A limb-fitting workshop makes and maintains arm prostheses for people who have lost a left hand. Its wearers need a body-powered prosthetic hand, worked by the pull cable of a shoulder harness, for kitchen, street and light workshop use. They want to pick up small things between thumb and forefinger, close the other fingers round uneven things, and carry a shopping bag while the shoulder rests.

An artificial hand feels no heat, and wearers have scorched theirs and spilt hot food. The hand must tell its wearer, without being looked at, that something in its grip is hot. A broken sensor must not pass for a cool one. Rain and splashes must not stop the warning.

The hand screws into the wearer's present wrist unit. The 1.6 mm pull cable must pass outside that unit's round face. The forearm offers a six-wire lead for charging and data.

The maker is an orthopaedic workshop. Its run is too short for hardened moulds, and two technicians assemble and adjust every hand with hand tools.

| Need | Target or limit |
|---|---|
| Volume | 30 a year |
| Carried in a hook grip | 8 kg |
| Rated cable pull | 150 N |
| Cable travel from the harness | 60 mm |
| Thumb-to-forefinger pinch at rated pull | at least 10 N |
| Opening between those two pulps | at least 120 mm |
| Push on any open fingertip, without damage | 50 N |
| Wrist face to longest fingertip, open | at most 220 mm |
| Width of the palm, without fingers | at most 130 mm |
| Mass | at most 450 g |
| Heat warning | at 35 °C, on every digit |
| Own supply | 3.7 V, 16 h between charges |
| Wrist unit | 1/2-20 UNF thread, 50.8 mm face |

**Design reasoning**

## What the shoulder can and can't do

Two grips set the forces.

- **Pinch.** Both pulps lie up to 65 mm from their base joints, so 10 N needs 10 × 0.065 = 0.65 N m at each.
- **Bag.** 8 kg is 78.5 N, or about 20 N a finger. In a closed hook the handle lies about 32 mm to the palm side of the knuckle pins: 20 × 0.032 = 0.64 N m. With a cord about 10 mm from the pin, that takes 64 N in each cord.

A third case is a 50 N push on an open fingertip. At the middle finger, 100 mm from its knuckle, it gives 5 N m.

## Choosing the layout

| Choice | Taken | Rejected, and why |
|---|---|---|
| Closing | cords close, springs open | Springs that close must hold the bag; the harness would then have to overcome about 246 N of cable pull to open the hand |
| Joints | bicycle chain, 12.7 pitch | Nylon lugs: 650 N at the stop on two 3 mm lugs and a 3.6 pin is 30 MPa, on a wearing face |
| Sharing the pull | balance with sheave and spreader | One bar for all cords: the first digit to touch stalls the rest |
| Carrying | pin that locks the lever | A ratchet holds any grip, but needs teeth, a pawl and a release under the lever |

Chain gives 14 hardened hinges ready made. Phalanges come in whole links: the middle finger's are 25.4 and 38.1 mm, then 37 mm to the tip. The index's first phalanx is three links set in a crank. The price is weight.

## From one cable to five digits

The lever lies across the palm. Its cable pulls at 59 mm from the pivot and its post at 30, which nearly doubles the force. Between stops it uses 52 mm of cable; closing takes 44.

The post carries a balance with arms of 13.5 and 18 mm. The short arm has a sheave for one cord from thumb to index. The long arm has a spreader for one cord from middle to ring finger and another to the little finger.

With the arms square to the cords:

- thumb and index each get 59/30 × 18/31.5 / 2 = 0.56 of the cable's pull, rising to about 0.64 in the shut hand;
- middle and ring get 0.26 each;
- the little finger gets 0.32.

At 150 N the thumb's cord pulls 84 to 96 N. On its 9.5 mm arm that gives 0.80 to 0.91 N m against the 0.65 needed, before spring and friction.

In a wide pinch the balance swings, and I estimate up to 170 N in that cord.

The cords are 0.8 mm Vectran, which breaks at 900 N. They bend over ceramic eyelets.

The lever is 5 mm 6061. At the post, 150 N × 29 mm on a 14 mm section less a 6 mm hole gives 29 MPa. The cords pull 9.2 mm above its underside and the cable only 2.5, so it tends to tip. Its brass hub is therefore 10.5 mm long.

## Carrying while the shoulder rests

A bag needs 64/0.26 = 246 N of cable, well over 150. So a button in the heel of the palm raises a 5 mm pin ahead of the closed lever. The lever settles under the pin's head and the cable may go slack. A 2° tug frees it, and a spring throws the pin out.

I estimate 310 N on the pin. It acts 2.5 mm above the plate, where the pin is drilled hollow: 775 N mm / 11.5 mm³ = 67 MPa. The lock has one position, for a bag's handle. The harness must hold thicker things.

## Stops that take a push

The index and thumb joints stop early, so their flat pulps meet face to face with only the index's knuckle free. The other three fingers close to a fist.

Each bare first phalanx has a nylon strut, which butts on the knuckle bar 4.5 to 11 mm above the pin. The 5 N m becomes about 650 N on 5 × 6.5 mm, or 20 MPa. The same push bends the base plate's two tabs: 50 N × 189 mm on 29 × 4 mm is about 122 MPa, and up to 177 across their screw holes, over the 160 MPa yield that 5052-H32 is sure to have. So the plate is 6061 of the same 4 mm, bent soft and then hardened to T6, which is sure to bear 240 MPa.

## Feeling heat

Each digit has three thermistors, flush in its gripping faces: one in the middle pad (the base pad on the thumb) and two at the tip. The board compares them with 35 °C and runs a coin vibrator. An open or shorted lead gives its own pulses.

The 200 mAh cell spends 80 mAh in 16 h at 5 mA. The other 120 mAh covers about 1.7 hours of warning at 70 mA. With an empty cell a hot grip would pass for a cool one. So the board also reads the cell's voltage while the vibrator is still, and below 3.7 V it gives one pulse of a second every minute. Such a cell then has roughly a fifth of its charge left: 40 mAh, which lasts about six hours with these pulses, or half an hour of heat warning.

Board, cell and vibrator lie in a tray under the base plate, closed by the palm shell on a sponge seal. The leads cross each joint at its pin, where bending hardly changes their length.

## Making thirty

| Pieces | Material | Process and what it asks |
|---|---|---|
| Two shells | HDPE | heat-formed, routed and drilled; 2.4 wall, 4° draft, no undercuts |
| Finger blocks, bar, struts, caps, thumb mount, balance, spreader, tray, button | PA12 | powder printed; no moulds, so each fingertip has its own shape; blocks are cored out |
| Base plate | aluminium 6061 | laser-cut, bent soft, 5 mm bend radius, then hardened to T6 |
| Lever | aluminium 6061 | laser-cut, reamed, milled |
| Wrist plate | aluminium 6061 | milled |
| Stop post, anchor nuts, tensioners | aluminium 6061 | turned |
| Wrist stud, lock pin, pivot bush | stainless 303 | turned |
| Hub, sheaves, cable bush | brass C360 | turned |

The FR4 board is etched and reflowed. Chain, springs, screws, eyelets, switch, cell and sensors are bought.

## Putting it together, and back in trim

1. Solder the first phalanges' links, away from plastic.
2. Bond sensors and eyelets into the pads, then clamp pads and backs round the chain.
3. Build the frame: wrist plate, base plate, knuckle bar, lock, lever, tray and board.
4. Fit the digits, thread cords and leads, and plug the leads in.
5. Slip the palm shell over the thumb, then fit the back shell and hook on the knuckle springs.
6. Set the cords.

Each cord has a hollow M5 tensioner in a fingertip, which sets it by 3 mm either way with the hand complete. Taking off the back shell uncovers the lever.

## Check against the brief

| Target | Verdict |
|---|---|
| 8 kg hook | To be tested; the lock carries it, not the cable |
| 150 N pull | To be tested: the lever is well within its strength, but a little finger held open alone puts 260 N on its cord, and about 37 MPa on the nylon at the cord's ends; whether printed PA12 bears that for long must be worked out first, or those seats widened |
| 60 mm travel | Met: 52 |
| 10 N pinch | To be tested; about 13 estimated before spring and friction |
| 120 mm opening | Met: 157 |
| 50 N push | To be tested with the hardened base plate, on the little finger first |
| 220 mm length | Met: 196 |
| 130 mm width | Met: about 114 over the screw heads |
| 450 g | **Missed**: about 515 estimated, of which some 120 is chain. Half the chain's weight off would still leave 455, so I ask the buyer: will 515 g do? |
| 35 °C on every digit | Three sensors on each digit; response to be tested |
| 3.7 V, 16 h | Met by calculation, with under two hours of warning; the charge left at the first low-cell pulse is to be tested |
| Splashes | To be tested; the joints and the shell's front are open, and so are two holes in the tray's floor, round screw heads, which must be sealed first |
| Wrist unit | Met: 1/2-20 stud, 15 mm out; the sheath clears the face by 3.3 mm |
| Forearm lead | Met: a six-pole socket in the palm side of the wrist plate |
| 30 a year | Met: no piece needs a hardened mould |

These weak spots stay open, and must be settled before release:

- A push on the little finger may pull its nearest insert with about 430 N. Its hold in printed PA12 isn't worked out yet; if it is too weak, a longer insert or a through screw must replace it.
- The little finger's cord may see 260 N if that finger alone is held open, which leaves 3.5 times in hand, and less at its knots. Cords are wear parts: their life at that pull, and so when to change them, has still to be found.
- The palm, the bare first phalanges and the backs of the fingers feel no heat. I ask the buyer whether a warning from the digits' gripping faces is enough; if not, these places need sensors too.

Another open point, not yet settled in the model that follows:

- The mass waits for the buyer's answer, and release with it.

design.py (build123d, millimetres) builds the pieces and their assembly, and ends with product, the parts list, where each made piece names the folder of its shop programs. Its other words: bodies: what moves as one, the first standing still; joins: how the copies of a body hold; joints: a tree, each at 0 in the pose drawn; stops: copies that meet at the end of a range; couples: gears, screws, belts and cables; springs: their two ends; cables: drawn only; order: each copy with the way it comes from, and how far; show: about six seconds of the product at work; stands: false if it is held, hung or bolted down; mounted: what a wall, door or bench holds; part_of: the larger machine; carries: the load of its use; yearly: how many are made in a year; spec: the ratings, loads, sizes and flows of such a product; tools: tool points with their payload. Part 1 of 3:

FILE: design.py
import math
from collections import namedtuple
from functools import cache

from build123d import *


# A left hand, half closed. Its own frame: X from the wrist face to the fingers, Y toward the little finger, Z out of the back.
HAND = Pos(56, 70, 102.9) * Rot(43.5, 52, -148)

PAYLOAD, CABLE_PULL = 8, 150  # kg in a hook grip; N on the cable

# Bicycle chain 1/2 x 1/8, ISO 606 081; each bush and its roller are drawn as one
PITCH, LOBE, WAIST, LEAF = 12.7, 4.2, 2.8, 1.0
ROLLER_D, PIN_D, PIN_LONG = 7.75, 3.6, 8.8
LINK_WIDE = {"inner": 5.3, "outer": 7.5}
PIN_PLAY, BED_PLAY, SWING_PLAY = 0.06, 0.25, 0.5
# A bed has its play only at its mouth, and closes on the link between these depths. Backs and caps stand off by the gap, so their screws clamp the chain
BED_LEAD, CLAMP_GAP = (0.8, 1.8), 0.4
LONG_PIN, CLIP_Y = 11.6, 9.8  # an attachment link's extended pin, and its clip's groove, from the chain's middle
CLIPS = {"Strut clip": (2.3, 6, 0.6), "Post clip": (6, 12, 0.7)}  # DIN 6799: groove, outside, thick
CLIP_PLAY = 0.05

# Close-wound extension springs; they lie COIL_Z above the chain's pins
COIL_D, COIL_PITCH, COIL_RIB, COIL_Z = 6.0, 1.0, 0.12, 8.3
COIL_WALL, TUNNEL_D, EYE_SLOT, EYE_REACH, HOOK_REACH, HOOK_Z = 0.45, 6.4, 2.0, 3.6, 3.8, 7.6
# From the knuckle out: wire, and the coils' free length. Each still pulls in the open hand
COILS = {"index": ((0.7, 10), (0.6, 17), (0.6, 7.5)), "middle": ((0.7, 14.5), (0.7, 20.5), (0.7, 28)), "ring": ((0.7, 11.5), (0.7, 20.5), (0.7, 18.5)),
         "little": ((0.7, 21.5), (0.6, 9.5), (0.6, 16)), "thumb": ((0.7, 16), (0.7, 15))}
INITIAL_PULL = {0.6: 2, 0.7: 3.3, 0.9: 6.5}  # N, wound into the coil
# The lever has a spring of its own, from its post to a peg on the knuckle bar, which draws the cable back: wire, outside, the coils' free length
RETURN_COIL, RETURN_PEG, RETURN_Z = (0.9, 8, 24), (90, -1), 15.7

# Hardware
M3, M3_CLEAR, M3_TAP, NUT_AF, NUT_POCKET, NUT_HIGH, HEAD_D, HEAD_HIGH, CSK_D = 3.0, 3.4, 2.5, 5.5, 5.8, 2.4, 5.8, 2.3, 6.7
M2_5, M4, M4_CLEAR, LEAD_IN = 2.5, 4.0, 4.5, 0.3
TAPPER_D, TAPPER_PILOT, INSERT_D, INSERT_LONG, INSERT_DEEP = 2.9, 2.3, 4.0, 4.0, 5.5

# Digits. at: the knuckle pin; fan, roll, lift: the root link's turns about Z, X and Y; root: the kind of that link;
# links: how each link of a phalanx is set against its line; bent: each joint's angle as drawn; stops: the angles at which its faces meet, open and shut
Digit = namedtuple("Digit", "at fan roll lift root links bent stops blocks")
ONE, TWO, THREE, CRANK = (0,), (0, 0), (0, 0, 0), (35, -70, 20)
# Index and thumb bend only so far that their pulps face each other; the other three make a fist
INDEX_STOPS, FIST_STOPS, THUMB_STOPS = ((0, 46), (0, 46), (9, 26)), ((0, 60), (0, 66), (0, 36)), ((0, 52), (-12, 16))
PINCH = 42  # the index's knuckle when the pulps meet
DIGITS = {
    "index": Digit((89, -39, 8), -32, 13, -14, "inner", (CRANK, TWO, TWO), (26, 36, 22), INDEX_STOPS, ("index middle", "index tip")),
    "middle": Digit((99, -18, 8), 14, 14, -14, "outer", (TWO, THREE, TWO), (28, 54, 22), FIST_STOPS, ("long middle", "long tip")),
    "ring": Digit((98, 18, 8.5), 11, 4, -10, "outer", (TWO, THREE, ONE), (49, 21, 13), FIST_STOPS, ("long middle", "ring tip")),
    "little": Digit((95, 45, 1), 8, 0, 1, "outer", (TWO, TWO, ONE), (20, 46, 19), FIST_STOPS, ("little middle", "little tip")),
    "thumb": Digit((52, -33, -30.5), 173.5, -10, 92, "outer", (THREE, ONE), (24, 1), THUMB_STOPS, ("thumb base", "thumb tip")),  # clear of the middle finger's whole sweep
}
FINGERS = list(DIGITS)[:4]
ROOT_SCREW, ROOT_BACK, ROOT_FRONT, ROOT_WIDE, ROOT_NUT, ROOT_TONGUE, CAP_HIGH = -7.2, -18.5, -2.5, 11, -6.6, (-3, 4.8), 6.6
SEAM = 0.6
# The joints' stops are cheeks on the chain's thumb side, which butt above the pin in the open hand and below it in the shut one; the leads pass in a notch round the pin
CHEEK_Y, CHEEK_HIGH, CHEEK_NOTCH = -4.75, 9, 2.5
# On a bare first phalanx a strut carries them. It sits on the chain's extended pin, behind a clip, and its jaws lie over and under the plates; the index's sits on two pins
STRUT_THICK, STRUT_LOW, STRUT_TOP, STRUT_HEEL, STRUT_EYE, STRUT_BORE = 5, -7, 8.5, (1.5, 6), 9, 3.65  # the bore as sintered; a 3.7 drill clears it
JAW_TOP, JAW_REAR, JAW_FRONT, JAW_BEVEL, HEEL_BEVEL = 5.7, 5, 1, (3, 1.7), 2.4
# The knuckle bar's cheek is a buttress as long as the seat. It meets the strut only high above the pin, where the force is least
HORN_Y, HORN_FACE, HORN_CROWN, HORN_REAR, HORN_RELIEF = -12, (4.5, 11), 7, 5, 0.6
STRUT_TOE = (8.7, 10.5)  # how far from the pin the bar is cleared for the lower stop of a finger's strut, and of the index's
STUD_Z, STUD_Y, SPRING_STUD, SPRING_BOSS = 7, 1, (2.5, 10, 4.4, 1.6), 5.2  # two springs' loops share a grooved stud in the strut, over the chain: across, long, its head

# Finger blocks, split at the chain's middle plane into a back and a pad.
# rows: x from the block's own pin, width, the back's height, the pad's depth, the width of the flat crown
# chain: the links that it grips; screws: (x, where its nut bears), between two rollers; sensors: x; notch: the hollow round the spring
# pulp: (x, depth, slope, cant) of the flat that pinches; cord: its hole's z; flutes: how far up the flank each runs; nail: from x to x, and whether its rim is closed
# bell: the x and the tilt of the rear eyelet, which halves the cord's sharpest bend; barrel: the cord ends in a tensioner
Block = namedtuple("Block", "rows chain screws sensors notch pulp cord flutes nail bell barrel", defaults=[0, None, -7, (), None, None, False])
PROUD, SUNK = -9.8, -4.9
BLOCKS = {
    "index middle": Block([(1, 20, 10.5, 10, 11), (7, 22, 12.5, 10, 11), (15, 23, 13, 10, 12), (24.4, 23, 13, 10, 12)],
                          ("inner", "outer"), [(18.2, PROUD)], [11], bell=(6, 26)),
    "index tip": Block([(-2, 22, 12.5, 10, 11), (7, 24, 13, 12, 12), (18, 25, 13, 13, 13), (26, 23, 11.5, 12, 11), (30.5, 18, 8.5, 8.5, 8), (32.5, 11, 5, 5, 4)],
                       ("inner", "outer"), [(7.2, SUNK), (18.2, PROUD)], [12.7, 28], pulp=(28, 9.6, 40, -12), flutes=(0.2, 0.6)),
    "long middle": Block([(3, 21, 12.5, 10, 12), (10, 22, 13, 10, 13), (22, 22, 13, 10, 13), (34, 21, 12.5, 10, 12)],
                         ("inner", "outer", "inner"), [(18.6, SUNK)], [26], notch=3.5, bell=(7.7, 32)),
    "long tip": Block([(3, 20, 13, 10, 12), (10, 21, 13, 10, 12), (20, 21, 13, 10, 12), (29, 19, 11.5, 9, 10), (35, 15, 8, 7, 8), (37, 10, 4, 4, 4)],
                      ("outer", "inner"), [(18.2, SUNK)], [10, 26], flutes=(0.3, 0.65), nail=(23, 33, False)),
    "ring tip": Block([(2.5, 18, 13, 10, 11), (10, 18, 13, 10, 11), (20, 18, 12, 10, 9), (28, 16, 9.5, 8.5, 7), (33, 12, 6.5, 6, 4), (35, 7, 3, 3, 2)],
                      ("outer",), [(7.2, SUNK)], [15, 23], barrel=True),
    "little middle": Block([(3, 19, 13, 10, 11), (8, 20, 13, 10, 12), (15, 20, 13, 10, 12), (24, 20, 12.5, 10, 11)],
                           ("inner", "outer"), [(7.2, SUNK)], [16], bell=(7.7, 37)),
    "little tip": Block([(1, 19, 12.5, 10, 11), (8, 20, 13, 10, 12), (17, 20, 12, 10, 12), (25, 19, 9.5, 8.5, 11), (29.5, 16, 6, 6, 9), (31, 12, 3, 3, 6)],
                        ("inner",), [(7.2, SUNK)], [15, 23], nail=(2.5, 23, True), barrel=True),
    "thumb base": Block([(3, 19, 12.5, 12.5, 12), (10, 20, 13, 12.5, 12), (22, 20, 13, 12.5, 12), (35.5, 19, 12.5, 12.5, 12)],
                        ("inner", "outer", "inner"), [(18.6, SUNK)], [26], cord=-9.5, bell=(7.9, 13)),
    "thumb tip": Block([(2.5, 19, 13, 12.5, 12), (9, 20, 13, 12.5, 12), (18, 20, 11.5, 12.5, 13), (26, 19, 8, 11.5, 13), (31, 17, 4.5, 8, 11), (33, 12, 2.5, 5, 7)],
                       ("outer",), [(7.2, SUNK)], [14.5, 26], pulp=(26, 9, 35, 11), cord=-9.5, barrel=True),
}
HEAD_Z, SPOT_D = 12.6, 6.6
BLOCK_WALL, BLOCK_END, BLOCK_SPINE, CHEEK_LONG = 1.6, 2, 5.3, 8  # backs and pads are cored out from the seam, beside their spine and clear of their cheeks
FLUTE, FLUTE_ENDS, NAIL_RIM = (3, 0.8), (4, 27), (1.6, 0.5)  # a flute's round and its depth, from x to x; the rim's width and height
SIDE_WINDOWS, SIDE_WINDOW_Z = [(-2, 14.5), (21.8, 30)], (5.4, 9)  # the index's middle back is open along its springs: from x to x, from z to z
DIMPLE, NICK, NAIL_STEP = (26, 5, 3), (15.5, -4.3, 3.5, 1.2, 0.6), (2.5, 0.8)  # in the index tip's flank: x, across, deep; beside a long back's screw: x, y, long, wide, deep; behind the little nail: to x, deep
CORD_D, CORD_Y, CORD_HOLE, KNOT_X, KNOT_D = 0.8, 4.8, 2, 12.6, 3.2  # braided Vectran, which breaks at 900 N, doesn't creep and bears a hot pot
KNOT_NECK = (1.2, 2.5, 1)  # in a tip with no tensioner the cord's hole narrows behind the knot, which bears there: across, long, its lead-in
# Wherever a cord slides round a bend it runs on polished ceramic: small eyelets at the end joints, and elsewhere bells of R3.5 that reach 45 degrees from their axis
Guide = namedtuple("Guide", "d long throat mouth")
EYELET, BELL, BELL_Y, BELL_BOSS = Guide(3, 3, 1.2, 2.6), Guide(4, 5, 1.4, 3.5), 5.8, 7.2
# Each cord's length is set, by 3 either way, with a hollow M5 barrel in one of its fingertips. It runs in a bonded insert, which the cord draws onto a shoulder. The knot lies in its cup
BARREL_D, BARREL_PITCH, BARREL_LONG, BARREL_BORE, BARREL_CUP, BARREL_SLOT = 5, 0.8, 6, 1.1, (2.6, 4), (1, 1)
BARREL_AXIS, BARREL_FLOOR, BARREL_SET, BARREL_INSERT, CORD_RISE = (2.8, -4.1), 18, 21, (6, 22), (10, 17.5)  # insert: across, from x
LOOM_D, LOOM_Y, LOOM_GROOVE = 0.6, -6.1, 1.6
SENSOR_D, SENSOR_LONG, SENSOR_SEAT, SENSOR_Y = 3, 3, 3.1, -2  # each thermistor's metal cap lies flush in a gripping face

# Shells. Rows: x, thumb side, little-finger side, the back's height and fullness, the palm's depth and fullness
SHELL = [(0, -36, 36, 22, 2.1, 21, 2.1), (11, -36, 36, 22, 2.1, 21, 2.1), (30, -45, 45, 23, 2.2, 21, 2.9), (50, -54, 51, 26, 2.7, 21, 3.7),
         (70, -57, 54, 28.5, 3.1, 21, 4), (88, -57, 55, 27, 3.1, 21, 4), (111, -53, 54, 18.5, 3.1, 21, 4)]
WALL, DRAFT, SHELL_PLAY, SHELL_GAP, EDGE_R = 2.4, 4, 0.1, 0.4, 4.5
CREASE, CREASE_TURN, CREASE_WIDE, CREASE_DEEP = (12, 80), 118, 9, 1.2  # the furrow between the back and the thumb's mound: from x to x, at which turn
# The corners of the shells' front edges, seen from above
SCALLOPS = [(85, -66), (85, -50), (87.5, -45), (86, -38), (93, -31), (105, -28), (107, -20), (94, -17), (95, -3), (108, -1), (108, 7), (95, 9), (96, 24),
            (107, 27), (105, 37), (88, 41), (90, 50), (90, 64)]
PALM_EDGE = [(85, -66), (85, -51), (91, -45), (88, -35), (88, 33), (81, 41), (81, 51), (90, 51), (90, 64)]  # past the leads' tunnels, and clear of the little finger's cord
# Screws through the shells: x, and the turn from the little finger's seam
ANCHORS = {"index": (79, 126), "middle": (85, 105), "ring": (88, 70), "little": (77, 45)}
THENAR_SCREWS = [(64, 133), (69.5, 143), (77, 146)]
SIDE_SCREWS = [(1, 66, 16), (-1, 74, 48), (-1, 72, 168)]  # side first
KEEPER, KEEPER_D, KEEPER_HEAD, KEEPER_PILOT = (80.5, 101), 2.2, 4.2, 1.7  # the small screw that keeps the middle finger's spring on its anchor
LAP = (2, 0.5, [(99, 61), (91, 58), (85, 53), (82.5, 45), (83, 35), (86, 27)])  # the lap seam round the little finger's scallop: wide, deep, and its (x, turn)
WRIST_X, WRIST_STUDS, WRIST_SCREWS = 5.5, (70, 90, 110), (62, 75, 105, 118)
ANCHOR_D, ANCHOR_LONG, ANCHOR_NECK, ANCHOR_GROOVE, ANCHOR_SAG = 7, 6.5, 4.5, (4.1, 5.3), 0.1
PALM_SCREW, PALM_SCREW_SEAT, PALM_SCREW_SPOT, PALM_SPACER, PALM_INSERT, PALM_ROD = (84, -43), -17.5, 8, 6, -14, (25, -10)  # rod: long, from z
THUMB_WINDOW, WINDOW_R = [(36, -20), (36, -39), (42, -47.5), (72, -47.5), (72, -20)], 4
PALM_PATH = [(0, 0, -15), (8.5, 2, -19), (10, 2, -18), (5, 2, -30)]  # the moves by which the palm shell slips off over the thumb

# The knuckle bar: its plan, its levels, and the way of each cord through it
BAR_REAR, BAR_LOW, BAR_TOP, BAR_ROUND, BAR_PLAY = 69, -8, 3, 4.5, 0.3
BAR_NOSE = [(80, -62), (88, -44), (92, -26), (96, -6), (94, 20), (88, 42), (79, 58)]
BAR_BAY = [(69, 39.5), (72, 37), (75.5, 37), (75.5, 26), (73.5, 24), (73.5, -22), (69, -22)]  # where the lever swings
BAR_SCREWS, POST_D, POST_LONG = [(73, -39), (77.5, -11), (77.5, 9), (80, 26)], 7.5, 12
BAR_WINGS = [(71.5, -43.5, 20, 6, 15), (69, 49, 9, 6, 7), (69, -36.5, 5, 10, 6)]  # the walls that carry the back shell's bosses and brace the thumb's sheave: x, y, long, wide, high
BAR_POCKETS = [(88.5, -5.5, 8, 10), (78, -1, 5, 8), (71.5, -24.5, 5, 6)]  # from below, up to the seam: x, y, long, wide
SEAT_Y, SEAT_WALL = (-7.5, 9.5), 2.4  # each chain's seat, and what is left of it under the eyelet
CORD_ENTRY = {"index": (75.5, -17, 4.5), "middle": (75.5, -4, 5), "ring": (75.5, 20, 4.5)}  # the eyelets' throats
FUNNEL_AIM, FUNNEL = (56, 32, 6.7), (2.4, 13, 14.5)  # the little finger's cord comes straight to its exit, through a funnel: its ends across, long
CORD_EXIT = {"index": (-7, BELL_Y, -10), "middle": (-6.5, BELL_Y, -7.5), "ring": (-6.5, BELL_Y, -7.5), "little": (-13.3, 4.2, -8), "thumb": (-8, BELL_Y, -9.5)}  # from the first pin
BAR_HOLE, BAR_SLEEVE, GUIDE_R, GUIDE_FLARE = 2.2, 5.5, 4, 35
# The thumb's cord turns down over a sheave, in a block of the bar that stands on the base plate
TURN_CORNER, TURN_BLOCK, TURN_HOUSING, TURN_HOLE = (70, -29, 6.7), [(59.5, -35), (75, -35), (75, -19), (64, -19), (59.5, -24)], 13.5, 5
# Each finger's leads pass through the bar in a tunnel, from under the palm shell to the side of the knuckle
LOOM_TUNNELS = {"index": ((78.5, -48.5, -8), (80.5, -50, 3)), "middle": ((84.5, -20, -8), (98.5, -31.5, -1)), "ring": ((85, 3, -8), (96, 3.5, 3.5)), "little": ((85.5, 17, -8), (92, 30, 0))}
LOOM_HOLE = 2.4

# The base plate, bent soft and then hardened to T6
SHEET, BEND_R, PLATE_Z = 4, 5, -8
TAB_Y, TAB_TOP, TAB_HOLE = (9.5, 24), 10.5, (16.5, 5.8)
PLATE_EDGE = [(23, 24), (28, 32.5), (38.3, 32.5), (38.3, 17), (74.5, 17), (74.5, 30.5), (84, 30.5), (84, 22), (81.5, 17), (81.5, -30), (77, -43.5), (69.5, -43.5), (66, -40.5), (61, -46), (51.5, -46), (47, -33), (36.5, -32), (33, -24)]
PLATE_THROAT, PLATE_WINDOWS = 19.5, [(47.5, -12, 17, 12), (67.5, 0, 10, 18), (27.5, -12.5, 7, 10), (72, -23, 9, 12)]

# The lever turns 52 of cable into 27 at its post. The post carries a balance, and that a sheave for thumb and index and a spreader for the other three,
# so each cord keeps its share of the pull wherever the others are stopped: 0.64 for thumb and index, 0.26 for the others
PIVOT, LEVER_LONG, LEVER_POST, LEVER_THICK = (41.5, -26), 59, 30, 5
LEVER_HUB, LEVER_WIDE, LEVER_TIP, LEVER_WINDOWS = 14.5, 14, 10.5, [(15, 13, 5), (43, 10, 4)]  # windows: from the pivot, long, wide
OPEN_TURN, SHUT_TURN = 26, 27  # to its stops; the digits are open at -24 and shut at 20, which leaves 3 mm at each cord's end to squeeze
BUSH_D, BUSH_FLANGE, BUSH_GAP, BUSH_PLAY, BUSH_FLOAT, BUSH_BORE = 7, 12, 1.5, 0.05, 0.3, 3.2
HUB_D, HUB_LONG, WASHER = 9, 10.5, (9, 0.8)
PIVOT_SCREW = 18  # its thread takes the base plate's whole thickness
PRESS = 0.03  # on shanks that are knurled too
LEVER_Z = PLATE_Z + SHEET + BUSH_GAP
# An M4 screw draws the post's flange down on the lever. The screw's head runs in a slot of the base plate, and stops the lever at both ends.
STOP_FLANGE, STOP_JOURNAL, STOP_SPIGOT, STOP_HEAD, STOP_PLAY = (13, 1.5), 8, (6, 2.4), (7, 4), 0.3
STOP_SCREW, STOP_WASHER, STOP_BORE, STOP_TAP, SPIGOT_PLAY, SPIGOT_SEAT = 14, (9, 4.3, 0.8), 4.2, (3.3, 12, 13.5), 0.03, 3  # tap: its drill, the thread's depth, the drill's
BALANCE_THICK, BALANCE_FLOAT, BALANCE_HUB, BALANCE_ENDS = 8, 0.2, 18, (14, 10)
JOURNAL_PLAY, SHEAVE_PLAY, GLUE_PLAY = 0.2, 0.1, 0.1
SHEAVE_AT, SHEAVE_D, SHEAVE_THICK, SHEAVE_GROOVE, PIN_SIZE = (2, -13.5), 10, 2.6, (8.2, 1.2), 3
SPREADER_AT, SPREADER_THICK, SPREADER_HUB, SPREADER_ENDS, FORK_PLAY, FORK_ROOT = (2, 18), 4, 11, (8, 5.5), 0.2, (6.2, -20)
ROLLER_AT, ROLLER_SIZE, ROLLER_SLOT, TIE_AT, TIE_D = (1, -6.8), 4, 1.4, (1, 11), 1.5
BALANCE_SET, SPREADER_SET = 3, 9
CORDS_Z = LEVER_Z + LEVER_THICK + BALANCE_FLOAT + BALANCE_THICK / 2
# The carrying lock works as a drill's trigger lock does. With the hand shut round a handle, a button in the heel of the palm pushes a pin up ahead of the lever;
# the lever settles on it, under its head, and the cable may go slack. A tug on the cable frees the head, and the spring throws the pin out
LOCK_TURN, LOCK_TUG, LOCK_SEAT, LOCK_LIP, LOCK_STEP = 18, 2, (7.8, 53), 2, 8  # the lever's angle on the pin, and past its head; the pin's place on the lever, the lip, the step's cutter
LOCK_D, LOCK_PLAY, LOCK_HEAD, LOCK_LONG, LOCK_STROKE, LOCK_TAP = 5, 0.06, (7.5, 0.9), 12, 4, (2.05, 7, 8.5)
BUTTON_D, BUTTON_CUP, BUTTON_FLOOR, BUTTON_SINK, BUTTON_HOLE, LOCK_COIL = 10, (7.4, 4), 2, (5.2, 4), 11, (0.5, 6.6, 12)  # coil: wire, outside, free length
# A 1.6 brake cable, coated with PTFE; its 6 x 5 barrel nipple swivels in the lever's tip. It leaves outside the 50.8 face of a wrist unit.
CABLE_D, NIPPLE_D, NIPPLE_HOLE, CABLE_SLOT, SLOT_CUTTER, SLOT_AT = 1.6, 6, 6.2, 2, 25, (11.5, 135)
CABLE_AT = (30, LEVER_Z + LEVER_THICK / 2)
CABLE_BUSH, BUSH_FACE = (4.5, 6.5, 2, 3.2), 8  # shank, head, bore, mouth; the x of its face
# The harness hooks behind a sleeve, which stands clear of the sheath by the 25 that opening draws in. It travels with the cable, but is drawn still
SHEATH_D, SHEATH_BORE, SHEATH_SEAT, SLEEVE_OUT, SLEEVE_LONG = 2.5, 2, (2.55, 4), 30, 8
# The pull cable lies in a loop behind the wrist. Its sheath only guards it: the harness's housing, on the forearm, takes the pull.
SHEATH = [(-8, *CABLE_AT), (-14, 40, 4), (-14, 51, 10), (-10, 61, 8), (-6, 59, -2), (-5, 50, -18), (-8, 46, -38), (-10, 51, -54), (-10, 66, -58),
          (-10, 85, -50), (-10, 97, -37), (-10, 88, -20), (-10, 70, -20)]

# The wrist. The stud is the 1/2-20 UNF of a standard terminal device.
WRIST_THICK, WRIST_FLOOR, WRIST_POCKET, WRIST_TAP = 10, 5, (9, -9, 12, 3.5), (5, 6.3)  # pocket: from Y, from Z, to Z, corner
WRIST_PLAY, WRIST_BOSS = 0.03, (15.8, 3)
WRIST_BANDS, WRIST_WELL = (19, 15), (14.5, 21, -3.9, 10, 3.5)  # for lightness: the Y at which its lower and upper bands end; a well under each tab, from Y to Y, its Z, wide, deep
STUD_D, STUD_PITCH, STUD_OUT, STUD_KEY, KEY_PLAY = 12.7, 1.27, 15, 8, 0.05
# The forearm's lead plugs in from the palm side, once the hand is screwed home: the socket's size, its seat, the z of its mouth, and the hole for its wires
SOCKET_SIZE, SOCKET_SEAT, SOCKET_Z, SOCKET_WIRES, SOCKET_HOLE = (6, 7), 6.1, -20, (4, -11), 7
LEAD_SLEEVE = (3.4, 2.4, 3)  # lines the wires' way out of the plate: outside, bore, long
STUD_IN = WRIST_THICK + WRIST_BOSS[1]

# The thumb's mount
MOUNT_SCREWS, MOUNT_FOOT, FOOT_THICK = [(54, -29), (57, -41)], [(46, -24), (46, -38), (51, -45.5), (61, -45.5), (61, -36), (58.5, -24)], 3
MOUNT_SIDE = 45.5  # it is cut off here to clear the shell
MOUNT_ROWS, THUMB_CAP_ROWS = [(-34, 18, 0, 9, 12), (-18, 19, 0, 12, 13), (-10, 20, 0, 13, 14), (-3, 19, 0, 12.5, 14)], [(-14, 14, 13, 0, 8), (-9, 17, 13, 0, 9), (-3, 19, 13, 0, 10)]

# The heat warning
BOARD_AT, BOARD_SIZE, BOARD_THICK, BOARD_GAP, BOARD_HOLE, BOARD_R = (47.5, 0), (48, 34), 1.0, 3, 2.7, 2
BOARD_HOLES = [(x, y) for x in (-13, 13) for y in (-13, 13)]
# Each socket's mouth on the board's edge, and the way that it faces; 9 or more is free before each
BOARD_PLUGS = {"index": (24, 12, 0), "middle": (24, 4, 0), "ring": (24, -4, 0), "little": (24, -12, 0), "thumb": (-24, 10.5, 180),
               "cell": (-3, -17, -90), "vibrator": (-24, -10, 180), "forearm": (-24, 0, 180)}
BOARD_SWITCH, PLUG_Z = (-13, 0), 1.5
# The slide switch is an SS-12D07. Its long knob stands in the grommet's dome, level with the flange, which guards it
SWITCH_BODY, SWITCH_KNOB, SWITCH_TRAVEL = (4.4, 8.6, 4.7), (2, 2, 5), 2
CELL_AT, CELL_SIZE, TAPE, VIBRATOR_AT, VIBRATOR_SIZE = (56.7, 26.6), (32, 15.5, 5.3), 0.8, (17.7, 12), (10, 2.7)  # the cell at its largest, with its protection board
# Board, cell and vibrator lie in a tray under the base plate. The palm shell is its lid: it bears on the tray's walls through a sponge seal. The cell has a well, in a notch of the plate
TRAY = [(10.6, -19.2), (82.3, -19.2), (82.3, 19.2), (74.8, 19.2), (74.8, 36.5), (38.6, 36.5), (38.6, 19.2), (10.6, 19.2)]
TRAY_R, TRAY_WALL, TRAY_FLOOR, TRAY_BOSS, TRAY_HEADS, WELL_PLAY, WELL_WALL, WELL_TOP = 2, 1.6, 0.8, 6, 6.2, 0.5, 1, -4.2
SEAL_GAP, SEAL_FREE = 1, 1.5
TRAY_PORTS = {"index": (76.5, -18.4, -12), "middle": (81.5, -6, -12), "ring": (81.5, 3, -12), "little": (81.5, 14, -12), "thumb": (17, -18.4, -11)}  # stopped with silicone round the leads
CELL_Z = WELL_TOP - TRAY_FLOOR
BOOT_HOLE, BOOT_FLANGE, BOOT_LIP, BOOT_SKIN, BOOT_DOME = 10, 13, 0.8, 0.5, 1.6  # the switch is worked, and the lamp seen, through a closed grommet

LOW, HIGH = (Align.CENTER, Align.CENTER, Align.MIN), (Align.CENTER, Align.CENTER, Align.MAX)


def polar(r, angle):
    return Vector(r * math.cos(math.radians(angle)), r * math.sin(math.radians(angle)))


def point(place, *xyz):
    return (place * Pos(*xyz)).position


def way(place, *xyz):
    return point(place, *xyz) - place.position


def rod(a, b, d):
    return Solid.make_cylinder(d / 2, (Vector(b) - Vector(a)).length, Plane(a, z_dir=Vector(b) - Vector(a)))


def heading(a, b):
    return (Vector(b) - Vector(a)).normalized()


def rounded(points, radius):
    """A path through the points, with its corners rounded as far as its legs allow."""
    points, edges = [Vector(p) for p in points], []
    at = points[0]
    for k in range(1, len(points) - 1):
        back, on = points[k - 1] - points[k], points[k + 1] - points[k]
        half = math.radians(back.get_angle(on)) / 2
        share = lambda leg, end: leg.length * (0.9 if end else 0.49)
        leg = min(radius / math.tan(half), share(back, k == 1), share(on, k == len(points) - 2))
        a, b, r = points[k] + back.normalized() * leg, points[k] + on.normalized() * leg, leg * math.tan(half)
        crown = points[k] + (back.normalized() + on.normalized()).normalized() * (r / math.sin(half) - r)
        edges += [Edge.make_line(at, a), Edge.make_three_point_arc(a, crown, b)]
        at = b
    return Wire([*edges, Edge.make_line(at, points[-1])])


def pipe(path, d):
    return Solid.sweep(Face(Wire.make_circle(d / 2, Plane(path @ 0, z_dir=path % 0))), path)


def smooth(rows, x):
    """The row at x, on curves that pass through the rows and never overshoot them."""
    k = max(0, min(len(rows) - 2, sum(r[0] <= x for r in rows) - 1))
    rates = [[(v - u) / (b[0] - a[0]) for u, v in zip(a, b)] for a, b in zip(rows, rows[1:])]
    slopes = [rates[0], *([2 * p * q / (p + q) if p * q > 0 else 0 for p, q in zip(a, b)] for a, b in zip(rates, rates[1:])), rates[-1]]
    h = rows[k + 1][0] - rows[k][0]
    t = (x - rows[k][0]) / h
    return [(1 + 2 * t) * (1 - t) ** 2 * a + t * (1 - t) ** 2 * h * p + t * t * (3 - 2 * t) * b + t * t * (t - 1) * h * q
            for a, b, p, q in zip(rows[k], rows[k + 1], slopes[k], slopes[k + 1])]


# The skeleton

@cache
def pins(name):
    """The place of every link of a digit, the root link first: (phalanx, kind, place of its rear pin)."""
    d, places = DIGITS[name], frames(name)
    out = [(0, d.root, places[0] * Pos(-PITCH, 0, 0))]
    for k, links in enumerate(d.links, 1):
        at = places[k]
        for turn in links:
            out.append((k, "inner" if out[-1][1] == "outer" else "outer", at * Rot(Y=turn)))
            at *= Pos(way(Rot(Y=turn), PITCH, 0, 0))
    return out


@cache
def frames(name):
    """The root's place, then each phalanx's, at the pin on which it turns."""
    d = DIGITS[name]
    out, reach = [Pos(d.at) * Rot(Z=d.fan) * Rot(X=d.roll) * Rot(Y=d.lift)], Vector()
    for links, bent in zip(d.links, d.bent):
        out.append(out[-1] * Pos(reach) * Rot(Y=bent))
        reach = sum((way(Rot(Y=turn), PITCH, 0, 0) for turn in links), Vector())
    return out


def link_of(name):
    return ["palm", *(f"{name} {part}" for part in ("first", "middle", "tip") if name in FINGERS or part != "middle")]


def blocks_of(name):
    """A digit's two blocks: (block, body, place)."""
    return list(zip(DIGITS[name].blocks, link_of(name)[-2:], frames(name)[-2:]))


def stops_of(block):
    """The stops of the joint behind a block and, if it is no tip, of the one ahead of it."""
    d = next(d for d in DIGITS.values() if block in d.blocks)
    return d.stops[d.blocks.index(block) - 2:]


@cache
def link_outline(grow=0.0):
    hollow = (PITCH ** 2 / 4 + WAIST ** 2 - LOBE ** 2) / (2 * (LOBE - WAIST))
    touch = Vector(PITCH / 2, WAIST + hollow).normalized() * (LOBE + grow)
    with BuildSketch() as outline:
        with BuildLine():
            ThreePointArc((touch.X, -touch.Y), (-LOBE - grow, 0), touch)
            ThreePointArc(touch, (PITCH / 2, WAIST + grow), (PITCH - touch.X, touch.Y))
            ThreePointArc((PITCH - touch.X, touch.Y), (PITCH + LOBE + grow, 0), (PITCH - touch.X, -touch.Y))
            ThreePointArc((PITCH - touch.X, -touch.Y), (PITCH / 2, -WAIST - grow), (touch.X, -touch.Y))
        make_face()
    return outline.sketch


def chain_link(kind):
    with BuildPart() as link:
        half = LINK_WIDE[kind] / 2
        with BuildSketch(Plane.XZ.offset(half - LEAF), Plane.XZ.offset(-half)):
            add(link_outline())
        extrude(amount=LEAF)
        with Locations(Rot(X=90), Pos(PITCH, 0, 0) * Rot(X=90)):
            if kind == "inner":
                Cylinder(ROLLER_D / 2, LINK_WIDE[kind] - LEAF)
                Hole((PIN_D + PIN_PLAY) / 2)
            else:
                Cylinder(PIN_D / 2, PIN_LONG)
    return link.part


def make_inner_link():
    return chain_link("inner")


def make_outer_link():
    return chain_link("outer")


def make_pin_link():
    r, (groove, _, thick) = PIN_D / 2, CLIPS["Strut clip"]
    far = CLIP_Y + thick + CLIP_PLAY
    with BuildPart() as link:
        add(chain_link("outer"))
        add(Rot(X=90) * turned((0, 0), (r, 0), (r, CLIP_Y), (groove / 2, CLIP_Y), (groove / 2, far), (r, far), (r, LONG_PIN - LEAD_IN), (r - LEAD_IN, LONG_PIN), (0, LONG_PIN)))
    return link.part


@cache
def link_bed(kind):
    """A link's imprint, which bears on its plates' edges and flanks, with a lead-in at the seam."""
    half, (mouth, grip) = LINK_WIDE[kind] / 2, BED_LEAD
    side = [(half, -grip), (half + BED_PLAY, -mouth), (half + BED_PLAY, mouth), (half, grip)]
    with BuildPart() as bed:
        with BuildSketch(Plane.YZ):
            Polygon(*side, *((-y, -z) for y, z in side), align=None)
        extrude(amount=2 * PITCH, both=True)
        extrude(Plane.XZ * link_outline(BED_PLAY), PITCH, both=True, mode=Mode.INTERSECT)
        extrude(Plane.XZ * link_outline(), half, both=True)
        if kind == "outer":
            with Locations(Rot(X=90), Pos(PITCH, 0, 0) * Rot(X=90)):
                Cylinder(PIN_D / 2 + BED_PLAY, PIN_LONG + 2 * BED_PLAY)
    return bed.part


def chain_bed(kinds):
    return [Pos(k * PITCH, 0, 0) * link_bed(kind) for k, kind in enumerate(kinds)]


@cache
def root_bed(kind):
    """A root link's bed. Between outer plates it leaves a tongue, on which the rear pin pulls."""
    with BuildPart() as bed:
        add(Pos(-PITCH, 0, 0) * link_bed(kind))
        if kind == "outer":
            with Locations((-LOBE - SWING_PLAY, 0, 0)):
                Box(PITCH - LOBE - SWING_PLAY, LINK_WIDE[kind] - 2 * (LEAF + BED_PLAY), 3 * LOBE, align=(Align.MAX, Align.CENTER, Align.CENTER), mode=Mode.SUBTRACT)
            with Locations(Pos(-PITCH, 0, 0) * Rot(X=90)):
                Cylinder(PIN_D / 2 + BED_PLAY / 2, PIN_LONG)
    return bed.part


@cache
def swing_room(x, toward, most, least=-6):
    """The room that the next link, which lies toward +1 or -1 of the pin at x, sweeps from least to most degrees."""
    r, turns = LOBE + SWING_PLAY, [least, (least + most) / 2, most]
    rim = [polar(r, 90 - least), polar(r, 90 - least) + polar(30, -least), *(polar(34, -t) for t in turns), polar(r, -90 - most) + polar(30, -most), polar(r, -90 - most)]
    flip = lambda p: (x + toward * p.X, p.Y)
    with BuildPart() as room:
        with BuildSketch(Plane.XZ):
            with BuildLine():
                Polyline(*map(flip, rim))
                ThreePointArc(flip(rim[-1]), flip(polar(r, 180 - turns[1])), flip(rim[0]))
            make_face()
        extrude(amount=-CHEEK_Y, both=True)
    return room.part


@cache
def stop_gap(x, toward, least, most):
    """What is cut from a piece that lies toward +1 or -1 of the pin at x, so that its faces meet the next one's at least and at most degrees."""
    corners = [Vector(), polar(22, 90 + least / 2), Vector(-22, 22), Vector(-22, -22), polar(22, most / 2 - 90)]
    with BuildPart() as gap:
        with BuildSketch(Plane.XZ):
            Polygon(*((x + toward * p.X, p.Y) for p in corners[::toward]), align=None)
        extrude(amount=20, both=True)
        with Locations(Pos(x, 0, 0) * Rot(X=90)):
            Cylinder(CHEEK_NOTCH, 20, align=LOW)
    return gap.part


@cache
def cheek_room():
    with BuildPart() as room:
        with Locations((0, CHEEK_Y, 0)):
            Box(120, 20, 2 * CHEEK_HIGH, align=(Align.CENTER, Align.MAX, Align.CENTER))
    return room.part


def strut_pins(name):
    """The pins inside a first phalanx, in its own frame."""
    return [(frames(name)[1].inverse() * place).position for k, _, place in pins(name) if k == 1][1:]


def spring_stud(name):
    """The middle of the stud on which a first phalanx's two springs are hooked, in that frame; Z points to its head."""
    return Pos(strut_pins(name)[-1]) * Pos(Z=STUD_Z) * Rot(X=-90)


def strut_groove(name):
    """The leads' way along a strut's outer face, from pin to pin, round the clips."""
    end, clear = (frames(name)[1].inverse() * frames(name)[2]).position, (CLIPS["Strut clip"][1] + LOOM_GROOVE) / 2 + 0.4
    last = strut_pins(name)[-1]
    corners = [(0, 0), *[(last.X - 10, last.Z - 1.5)] * (name == "index"), (last.X - 2.5, last.Z - clear), (last.X + 2.5, last.Z - clear), (end.X, end.Z + 0.5)]
    return [Vector(x, CHEEK_Y - STRUT_THICK + LOOM_GROOVE / 4, z) for x, z in corners]


def strut(name):
    """The strut beside a bare first phalanx, with the stops of the knuckle and the middle joint at its ends."""
    d, end, seats = DIGITS[name], (frames(name)[1].inverse() * frames(name)[2]).position, strut_pins(name)
    flank, (bevel_x, bevel_z) = Plane.XZ.offset(-CHEEK_Y), JAW_BEVEL
    low = min(STRUT_LOW, seats[0].Z - STRUT_EYE / 2)
    with BuildPart() as plate:
        with BuildSketch(flank):
            Polygon((0, STRUT_LOW), (seats[0].X - 2, low), (end.X, low), (end.X, end.Z + CHEEK_HIGH), (seats[-1].X, seats[-1].Z + STRUT_TOP), (STRUT_HEEL[1], STRUT_TOP),
                    (STRUT_HEEL[0], HORN_FACE[1]), (0, HORN_FACE[1]), align=None)
        extrude(amount=STRUT_THICK)
        if name == "index":
            add([rod(p + Vector(0, CHEEK_Y, 0), p - Vector(0, LINK_WIDE["outer"] / 2, 0), ROLLER_D) for p in seats])
            with Locations(Pos(0, CHEEK_Y - STRUT_THICK, HORN_FACE[1]) * Rot(X=45)):  # the heel's corner clears the back shell
                Box(2 * STRUT_HEEL[1], 2 * HEEL_BEVEL, 2 * HEEL_BEVEL, mode=Mode.SUBTRACT)
        else:
            with BuildSketch(flank):  # the upper jaw lies on the outer plate
                Polygon((JAW_REAR, 0), (end.X - JAW_FRONT, 0), (end.X - JAW_FRONT, JAW_TOP), (JAW_REAR, JAW_TOP), align=None)
            extrude(amount=CHEEK_Y + LINK_WIDE["inner"] / 2)
            with BuildSketch(flank):  # the lower one reaches under the inner plate too
                Polygon((JAW_REAR, 0), (JAW_REAR, low + bevel_z), (JAW_REAR + bevel_x, low), (end.X - JAW_REAR - bevel_x, low), (end.X - JAW_REAR, low + bevel_z), (end.X - JAW_REAR, 0), align=None)
            extrude(amount=CHEEK_Y + LINK_WIDE["inner"] / 2 - LEAF)
            for k, kind in enumerate(LINK_WIDE):
                extrude(Pos(k * PITCH, 0, 0) * (Plane.XZ * link_outline(GLUE_PLAY / 2)), LINK_WIDE[kind] / 2, both=True, mode=Mode.SUBTRACT)
        with Locations(spring_stud(name) * Pos(0, 0, -STUD_Y)):
            Cylinder(SPRING_BOSS / 2, STRUT_THICK - CHEEK_Y - STUD_Y, align=HIGH)
            Hole(SPRING_STUD[0] / 2)
        with Locations(*(Pos(p - Vector(0, LINK_WIDE["outer"] / 2, 0)) * Rot(X=-90) for p in seats)):
            CounterSinkHole(STRUT_BORE / 2, STRUT_BORE / 2 + LEAD_IN, counter_sink_angle=90)
        add([stop_gap(0, 1, *d.stops[0]), Pos(end) * stop_gap(0, -1, *d.stops[1])], mode=Mode.SUBTRACT)
        add(pipe(rounded(strut_groove(name), 3), LOOM_GROOVE), mode=Mode.SUBTRACT)
    return plate.part


def make_index_strut():
    return strut("index")


def make_finger_strut():
    return strut("middle")


@cache
def eyelet_seat(guide):
    with BuildPart() as pocket:
        with Locations((0, 0, -guide.long)):
            Cylinder((guide.d + GLUE_PLAY) / 2, 3 * guide.long, align=LOW)
    return pocket.part


# The finger blocks

def block_section(x, wide, high, crown):
    """Half a block's outline; the edge at the seam is broken."""
    seam, foot, top = Vector(x, wide / 2 - SEAM, 0), Vector(x, wide / 2, math.copysign(SEAM, high)), Vector(x, crown / 2, high)
    belly = Vector(x, crown / 2 + (wide - crown) / 2 * 0.74, (high + foot.Z) * 0.54)
    over = lambda p: Vector(p.X, -p.Y, p.Z)
    return Wire([Edge.make_line(seam, foot), Edge.make_three_point_arc(foot, belly, top), Edge.make_line(top, over(top)),
                 Edge.make_three_point_arc(over(top), over(belly), over(foot)), Edge.make_line(over(foot), over(seam)), Edge.make_line(over(seam), seam)])


def block_body(rows, side):
    first, last = rows[0][0], rows[-1][0]
    even = [smooth(rows, first + (last - first) * math.sin(k * math.pi / 24)) for k in range(11)] + [rows[-1]]
    return Solid.make_loft([block_section(x, wide, back if side > 0 else -pad, crown) for x, wide, back, pad, crown in even])


def cheek(row, side, pin):
    """The thumb side of a block's end, run on past the pin."""
    x, wide, back, pad, crown = row
    with BuildPart() as lug:
        extrude(Face(block_section(x, wide, back if side > 0 else -pad, crown)), abs(pin - x) + 1, dir=(math.copysign(1, pin - x), 0, 0))
        add(cheek_room(), mode=Mode.INTERSECT)
    return lug.part


def block_ends(name):
    """A block's jointed ends: the pin's x, the way that the block lies from it, its row there, and the joint's stops."""
    b = BLOCKS[name]
    return [(*end, stops) for end, stops in zip(((0, 1, b.rows[0]), (len(b.chain) * PITCH, -1, b.rows[-1])), stops_of(name))]


def block_blank(name, side):
    """What backs and pads share: the outer shape, the chain's bed, the joints' stops and room, and the through hole."""
    b = BLOCKS[name]
    with BuildPart() as half:
        add(block_body(b.rows, side))
        for pin, toward, row, (least, most) in block_ends(name):
            if toward * (row[0] - pin) > 0:
                add(cheek(row, side, pin))
            if b.bell and side < 0 < toward:
                with Locations(eyelet_places(name)[0][1]):
                    Cylinder(BELL_BOSS / 2, BELL.long, align=HIGH)
                    with Locations((0, 0, -BELL.long)):
                        Cone(BELL.d / 2, BELL_BOSS / 2, BELL.d / 2, align=HIGH)
            add(stop_gap(pin, toward, least, most), mode=Mode.SUBTRACT)
            crank = CRANK[-1] if name == "index middle" and toward > 0 else 0
            add(swing_room(pin, -toward, most, min(least, 0) - crank - 6), mode=Mode.SUBTRACT)
        add(chain_bed(b.chain), mode=Mode.SUBTRACT)
        add(block_core(name, side), mode=Mode.SUBTRACT)
        if name == "index tip":
            x, across, deep = DIMPLE
            add(rod((x, smooth(b.rows, x)[1] / 2 - deep, 0), (x, 20, 0), across), mode=Mode.SUBTRACT)
        with Locations(*((x, 0, 0) for x, _ in b.screws)):
            Cylinder(M3_CLEAR / 2, 40, mode=Mode.SUBTRACT)
    return half.part


def eyelet_places(name):
    """The eyelets at the mouths of a pad's cord hole: (size, place with Z outward)."""
    b = BLOCKS[name]
    sunk = lambda most: round(((EYELET.d + GLUE_PLAY) / 2 - b.cord) * math.tan(math.radians(most / 2)), 1)
    out = [(EYELET, Pos(pin + toward * max(toward * (row[0] - pin), sunk(most)), CORD_Y, b.cord) * Rot(Y=-90 * toward)) for pin, toward, row, (_, most) in block_ends(name)]
    if b.bell:
        out[0] = (BELL, Pos(b.bell[0], BELL_Y, b.cord) * Rot(Y=-90 - b.bell[1]) * Pos(0, 0, BELL.long / 2))
    return out


def throat(guide, place):
    return point(place, 0, 0, -guide.long / 2)


def barrel_place(x=BARREL_SET):
    """A place on a tensioner's axis, Z toward the fingertip."""
    return Pos(x, *BARREL_AXIS) * Rot(Y=90)


def cord_way(name):
    """The corners of the cord's hole through a pad."""
    b, throats = BLOCKS[name], [throat(*eyelet) for eyelet in eyelet_places(name)]
    if b.barrel:
        return [*throats, Vector(CORD_RISE[0], CORD_Y, b.cord), barrel_place(CORD_RISE[1]).position, barrel_place().position]
    return throats if b.bell else [*throats, Vector(KNOT_X, CORD_Y, b.cord)]


def knot_hole():
    """The cord's hole in a tip that has no tensioner. Its origin is in the knot's pocket, Z toward the fingertip."""
    neck, long, lead = KNOT_NECK
    rear = -KNOT_D / 2 - long
    return turned((0, -KNOT_X), (CORD_HOLE / 2, -KNOT_X), (CORD_HOLE / 2, rear - lead), (neck / 2, rear), (neck / 2, 0), (0, 0))


def pulp_place(name):
    """The middle of a pinching flat, Z inward."""
    x, deep, slope, cant = BLOCKS[name].pulp
    return Pos(x, 0, -deep) * Rot(Y=-slope) * Rot(X=cant)


def sensor_places(name):
    """The thermistors' caps in a pad's face, Z outward."""
    b = BLOCKS[name]
    deep = lambda x: smooth(b.rows, x)[3]
    return [pulp_place(name) * Pos(0, SENSOR_Y, 0) * Rot(Y=180) if b.pulp and x == b.pulp[0]
            else Pos(x, SENSOR_Y, -deep(x)) * Rot(Y=180 - math.degrees(math.atan(deep(x - 0.5) - deep(x + 0.5)))) for x in b.sensors]


def on_flank(name, x, share, out, side):
    """A point of a back's flank, a share of the way from the seam to the crown, moved out from it."""
    _, wide, back, _, crown = smooth(BLOCKS[name].rows, x)
    flank = block_section(x, wide, back, crown).edges().filter_by(GeomType.CIRCLE).sort_by(Axis.Y)[-1]
    p = flank @ share + (flank @ share - flank.arc_center).normalized() * out
    return Vector(x, side * p.Y, p.Z)


def flute(name, share, side):
    """A flute runs out of the flank at both ends."""
    (first, last), r = FLUTE_ENDS, FLUTE[0] / 2
    line = [on_flank(name, x, share, out, side) for x, out in ((first, r + 0.1), ((first + last) / 2, r - FLUTE[1]), (last, r + 0.1))]
    return pipe(Wire([Edge.make_three_point_arc(*line)]), FLUTE[0])


def nail_rim(name):
    rows, (first, last, closed), sunk = BLOCKS[name].rows, BLOCKS[name].nail, NAIL_RIM[0] / 2 - NAIL_RIM[1]
    crown = lambda x, share: Vector(x, share * (smooth(rows, x)[4] - NAIL_RIM[0]) / 2, smooth(rows, x)[2] - sunk)
    edge = [(first + (last - 3 - first) * k / 4, 1) for k in range(5)] + [(last - 0.9, 0.65)]
    bow = Edge.make_spline([crown(*p) for p in (*edge, (last, 0), *((x, -share) for x, share in reversed(edge)))])
    return [pipe(Wire([bow]), NAIL_RIM[0]), *[rod(crown(first + 0.2, -1.1), crown(first + 0.2, 1.1), NAIL_RIM[0] + 0.2)] * closed]


@cache
def spring_tunnel(screw, toward):
    """A spring's tunnel, from the slot in which its eye goes round the screw."""
    with BuildPart() as tunnel:
        with Locations(Pos(screw + toward * (EYE_REACH - 0.3), 0, COIL_Z) * Rot(Y=90 * toward)):
            Cylinder(TUNNEL_D / 2, 30, align=LOW)
        with Locations((screw + toward * 0.6, 0, COIL_Z)):
            Box(6.4, TUNNEL_D - 0.4, EYE_SLOT)
    return tunnel.part

def block_core(name, side):
    """The pockets in a back or a pad. A spine stays along the chain, round the spring and the screws, and a sleeve round the cord."""
    b, tip = BLOCKS[name], "tip" in name
    first, last = max(b.rows[0][0], 3) + BLOCK_END, b.rows[-1][0] - BLOCK_END - (1.5 * tip + b.notch if side > 0 else CHEEK_LONG * tip)
    wall = BLOCK_WALL + FLUTE[1] / 2 * bool(b.flutes and side > 0)
    rows = [smooth(b.rows, first + (last - first) * k / 6) for k in range(7)]
    with BuildPart() as core:
        sections = [block_section(x, wide - 2 * wall, side * ((back if side > 0 else pad) - wall + SEAM), crown - wall) for x, wide, back, pad, crown in rows]
        add(Solid.make_loft(sections).moved(Pos(Z=-side * SEAM)))
        Box(2 * (b.screws[-1][0] + SPOT_D / 2 + 1 if tip and side > 0 else 50), 2 * BLOCK_SPINE, 40, mode=Mode.SUBTRACT)
        Box(2 * (len(b.chain) * PITCH + LOBE + BLOCK_WALL), 2 * BLOCK_SPINE, 2 * (LOBE + BLOCK_END), mode=Mode.SUBTRACT)
        with Locations(*((pin, 0, 0) for pin, *_ in block_ends(name))):
            Box(2 * (CHEEK_LONG + CHEEK_NOTCH), 20, 40, align=(Align.CENTER, Align.MAX, Align.CENTER), mode=Mode.SUBTRACT)
        with Locations((0, 0, b.cord + CORD_HOLE / 2 + BLOCK_WALL)):
            Box(100, 20, 20, align=(Align.CENTER, Align.MIN, Align.MAX), mode=Mode.SUBTRACT)
        solid = [(0, 2 * b.bell[0] - BLOCK_END)] if b.bell and side < 0 else [(BARREL_FLOOR - BLOCK_WALL, 50)] if b.barrel and side < 0 else []
        solid += [(DIMPLE[0] - DIMPLE[1] / 2 - BLOCK_WALL, 50)] * (name == "index tip")
        for rear, front in solid:  # round a bell, a tensioner or the dimple
            with Locations((rear, BLOCK_SPINE, 0)):
                Box(front - rear, 20, 40, align=(Align.MIN, Align.MIN, Align.CENTER), mode=Mode.SUBTRACT)
    return core.part


def block_back(name):
    b = BLOCKS[name]
    with BuildPart() as back:
        add(block_blank(name, 1))
        split(bisect_by=Plane.XY.offset(CLAMP_GAP))
        if b.nail:
            add(nail_rim(name))
        for share in b.flutes:
            add([flute(name, share, 1), flute(name, share, -1)], mode=Mode.SUBTRACT)
        add(spring_tunnel(b.screws[0][0], -1), mode=Mode.SUBTRACT)
        if "tip" not in name:
            add(spring_tunnel(b.screws[0][0], 1), mode=Mode.SUBTRACT)
        if "index" in name:
            with Locations((2.5, 0, 0)):
                Box(10, TUNNEL_D - 0.2, COIL_Z, align=(Align.MAX, Align.CENTER, Align.MIN), mode=Mode.SUBTRACT)
        if name == "index middle":
            with BuildSketch(Plane.XZ):
                for first, last in SIDE_WINDOWS:
                    with Locations(((first + last) / 2, sum(SIDE_WINDOW_Z) / 2)):
                        SlotOverall(last - first, SIDE_WINDOW_Z[1] - SIDE_WINDOW_Z[0])
            extrude(amount=-15, mode=Mode.SUBTRACT)
        if name == "little tip":
            with Locations((NAIL_STEP[0], 0, b.rows[0][2] - NAIL_STEP[1])):
                Box(5, 30, 3, align=(Align.MAX, Align.CENTER, Align.MIN), mode=Mode.SUBTRACT)
        if b.notch:
            x, y, long, wide, deep = NICK
            with BuildSketch(Plane.XY.offset(smooth(b.rows, x)[2] - deep)):
                with Locations((x, y)):
                    SlotOverall(long, wide)
            extrude(amount=2, mode=Mode.SUBTRACT)
            with BuildPart(mode=Mode.SUBTRACT):
                with Locations((b.rows[-1][0] - b.notch + 12, 0, 0)):
                    Cylinder(12, 40)
                add(cheek_room(), mode=Mode.SUBTRACT)
        with Locations(*((x, 0, HEAD_Z) for x, _ in b.screws)):
            Cylinder(SPOT_D / 2, 2, align=LOW, mode=Mode.SUBTRACT)
    return back.part


def block_pad(name):
    b, tip = BLOCKS[name], "tip" in name
    tails = [point(place, 0, 0, -SENSOR_LONG) for place in sensor_places(name)]
    with BuildPart() as pad:
        add(block_blank(name, -1))
        if b.pulp:
            with Locations(pulp_place(name)):
                Box(40, 40, 10, align=HIGH, mode=Mode.SUBTRACT)
        for x, nut in b.screws:
            with BuildSketch(Plane.XY.offset(nut)):
                with Locations((x, 0)):
                    RegularPolygon(NUT_POCKET / 2, 6, major_radius=False) if tip or nut == SUNK else Circle(SPOT_D / 2 + 0.2)
            extrude(amount=-10, mode=Mode.SUBTRACT)
        if tip and not b.barrel:
            add(Pos(KNOT_X, CORD_Y, b.cord) * Rot(Y=90) * knot_hole(), mode=Mode.SUBTRACT)
        else:
            add(pipe(rounded(cord_way(name), 6), CORD_HOLE), mode=Mode.SUBTRACT)
        add([place * eyelet_seat(guide) for guide, place in eyelet_places(name)], mode=Mode.SUBTRACT)
        if b.barrel:
            for d, x in ((BARREL_D + GLUE_PLAY, BARREL_FLOOR), BARREL_INSERT):
                with Locations(barrel_place(x)):
                    Cylinder((d + GLUE_PLAY) / 2, 20, align=LOW, mode=Mode.SUBTRACT)
        elif tip:
            add(rod((KNOT_X, CORD_Y, b.cord + 1.1), (KNOT_X, CORD_Y, -20), KNOT_D), mode=Mode.SUBTRACT)
        with Locations((tails[-1].X + LOOM_GROOVE / 2 if tip else 50, LOOM_Y, 0)):
            Box(60, LOOM_GROOVE, LOOM_GROOVE, align=(Align.MAX, Align.CENTER, Align.MAX), mode=Mode.SUBTRACT)
        with Locations(*(place * Pos(0, 0, -SENSOR_LONG) for place in sensor_places(name))):
            Cylinder(SENSOR_SEAT / 2, SENSOR_LONG + 1, align=LOW, mode=Mode.SUBTRACT)
        for tail in tails:  # the lead's slot, under the chain
            with Locations((tail.X, LOOM_Y + LOOM_D / 2, 0)):
                Box(LOOM_GROOVE, SENSOR_Y - LOOM_Y + LOOM_D / 2, LOOM_D - tail.Z, align=(Align.CENTER, Align.MIN, Align.MAX), mode=Mode.SUBTRACT)
    return pad.part


def make_index_middle_back():
    return block_back("index middle")


def make_index_middle_pad():
    return block_pad("index middle")


def make_index_tip_back():
    return block_back("index tip")


def make_index_tip_pad():
    return block_pad("index tip")


def make_long_middle_back():
    return block_back("long middle")


def make_long_middle_pad():
    return block_pad("long middle")


def make_long_tip_back():
    return block_back("long tip")


def make_long_tip_pad():
    return block_pad("long tip")


def make_ring_tip_back():
    return block_back("ring tip")


def make_ring_tip_pad():
    return block_pad("ring tip")


def make_little_middle_back():
    return block_back("little middle")


def make_little_middle_pad():
    return block_pad("little middle")


def make_little_tip_back():
    return block_back("little tip")


def make_little_tip_pad():
    return block_pad("little tip")


def make_thumb_base_back():
    return block_back("thumb base")


def make_thumb_base_pad():
    return block_pad("thumb base")


def make_thumb_tip_back():
    return block_back("thumb tip")


def make_thumb_tip_pad():
    return block_pad("thumb tip")


def make_root_cap():
    with BuildPart() as cap:
        with BuildSketch(Plane.XY.offset(CLAMP_GAP)):
            with Locations(((ROOT_BACK + ROOT_FRONT) / 2, 0)):
                RectangleRounded(ROOT_FRONT - ROOT_BACK, ROOT_WIDE, 1.5)
        extrude(amount=CAP_HIGH - CLAMP_GAP)
        add(Pos(-PITCH, 0, 0) * link_bed("outer"), mode=Mode.SUBTRACT)
        add(swing_room(0, 1, INDEX_STOPS[0][1] + CRANK[0]), mode=Mode.SUBTRACT)
        with Locations((ROOT_SCREW, 0, CAP_HIGH)):
            CounterSinkHole(M3_CLEAR / 2, CSK_D / 2, counter_sink_angle=90)
    return cap.part


def make_thumb_cap():
    with BuildPart() as cap:
        add(block_body(THUMB_CAP_ROWS, 1))
        add(cheek(THUMB_CAP_ROWS[-1], 1, 0))
        split(bisect_by=Plane.XY.offset(CLAMP_GAP))
        add(stop_gap(0, -1, *THUMB_STOPS[0]), mode=Mode.SUBTRACT)
        add(root_bed("outer"), mode=Mode.SUBTRACT)
        add(swing_room(0, 1, THUMB_STOPS[0][1]), mode=Mode.SUBTRACT)
        add(spring_tunnel(ROOT_SCREW, 1), mode=Mode.SUBTRACT)
        with Locations((ROOT_SCREW, 0, HEAD_Z)):
            Cylinder(SPOT_D / 2, 2, align=LOW, mode=Mode.SUBTRACT)
            Hole(M3_CLEAR / 2)
    return cap.part


# The shells

def skin(side, x, turn):
    """A point of the back (side 1) or the palm (-1); turn runs from 0 at the little finger's seam to 180 at the thumb's."""
    _, y0, y1, *rest = smooth(SHELL, x)
    high, n = rest[:2] if side > 0 else rest[2:]
    c, s = math.cos(math.radians(turn)), math.sin(math.radians(turn))
    r = (abs(c) ** n + abs(s) ** n) ** (-1 / n)
    half = (y1 - y0) / 2 - math.tan(math.radians(DRAFT)) * high * r * s
    if side > 0 and CREASE[0] < x < CREASE[1]:
        r -= CREASE_DEEP / high * math.sin(math.pi * (x - CREASE[0]) / (CREASE[1] - CREASE[0])) ** 2 * math.exp(-((turn - CREASE_TURN) / CREASE_WIDE) ** 2)
    return Vector(x, (y0 + y1) / 2 + half * r * c, side * high * r * s)


def outward(side, x, turn):
    across, along = skin(side, x, turn + 0.1) - skin(side, x, turn - 0.1), skin(side, x + 0.1, turn) - skin(side, x - 0.1, turn)
    return across.cross(along).normalized() * side


@cache
def seat(side, x, turn):
    """The place of a screw's head on a shell, Z outward."""
    return Plane(skin(side, x, turn), z_dir=outward(side, x, turn)).location


def shell_points(side, x, inset, step=6):
    """The outline across X from seam to seam, inset from the skin."""
    points = []
    for turn in range(0, 181, step):
        n = outward(side, x, turn)
        points.append(skin(side, x, turn) - Vector(0, n.Y, n.Z) * (inset / (1 - n.X ** 2)))
    for k, toward in ((0, 1), (-1, -1)):
        points[k] += Vector(0, toward * side * math.tan(math.radians(DRAFT)), -1) * points[k].Z
    return points


def shell_section(side, x, inset, past):
    points, lean = shell_points(side, x, inset), math.tan(math.radians(DRAFT))
    feet = [points[-1] + Vector(0, -lean, -side) * past, points[0] + Vector(0, lean, -side) * past] if past else []
    corners = [points[-1], *feet, points[0]]
    return Wire([Edge.make_spline(points, parameters=list(range(len(points)))), *(Edge.make_line(a, b) for a, b in zip(corners, corners[1:]))])


@cache
def dome(side, inset=0.0, past=0.0):
    """The solid under a shell's skin, or under its inside; it runs on by past beyond the seam and both ends."""
    first, last, steps = SHELL[0][0] - past, SHELL[-1][0] + past, 26
    return Solid.make_loft([shell_section(side, first + (last - first) * k / steps, inset, past) for k in range(steps + 1)])


def room(first, last):
    """The room inside both shells between two x."""
    sections = []
    for k in range(9):
        halves = [shell_points(side, first + (last - first) * k / 8, WALL + SHELL_PLAY) for side in (1, -1)]
        halves[1] = [halves[0][-1], *halves[1][-2:0:-1], halves[0][0]]
        sections.append(Wire([Edge.make_spline(half, parameters=list(range(len(half)))) for half in halves]))
    return Solid.make_loft(sections)


def front_edge(corners):
    """All that is trimmed off ahead of a shell's front edge."""
    with BuildSketch() as ahead:
        with BuildLine():
            add(rounded(corners, EDGE_R))
            Polyline(corners[-1], (130, corners[-1][1]), (130, corners[0][1]), corners[0])
        make_face()
    return ahead.sketch


def outline(corners, radius):
    with BuildSketch() as plan:
        Polygon(*corners, align=None)
        fillet(plan.vertices(), radius)
    return plan.sketch


def shell_holes(side):
    if side > 0:
        spots = [*ANCHORS.values(), *THENAR_SCREWS, *((WRIST_X, turn) for turn in WRIST_STUDS)]
    else:
        spots = [(WRIST_X, turn) for turn in WRIST_SCREWS]
    return [seat(side, *spot) for spot in spots] + [seat(*spot) for spot in SIDE_SCREWS if spot[0] == side]


def shell_half(side, edge):
    with BuildPart() as shell:
        add(dome(side))
        add(dome(side, WALL, 2), mode=Mode.SUBTRACT)
        Box(300, 200, SHELL_GAP, mode=Mode.SUBTRACT)
        extrude(front_edge(edge), 40, both=True, mode=Mode.SUBTRACT)
        with Locations(*shell_holes(side)):
            Cylinder(M3_CLEAR / 2, 3 * WALL, mode=Mode.SUBTRACT)
    return shell.part


def lap_path():
    """The line that the centre of the seam's round groove follows."""
    wide, deep, spots = LAP
    plan = Edge.make_spline([Vector(spot) for spot in spots])
    return Wire([Edge.make_spline([point(seat(1, (plan @ (k / 12)).X, (plan @ (k / 12)).Y), 0, 0, wide / 2 - deep) for k in range(13)])])
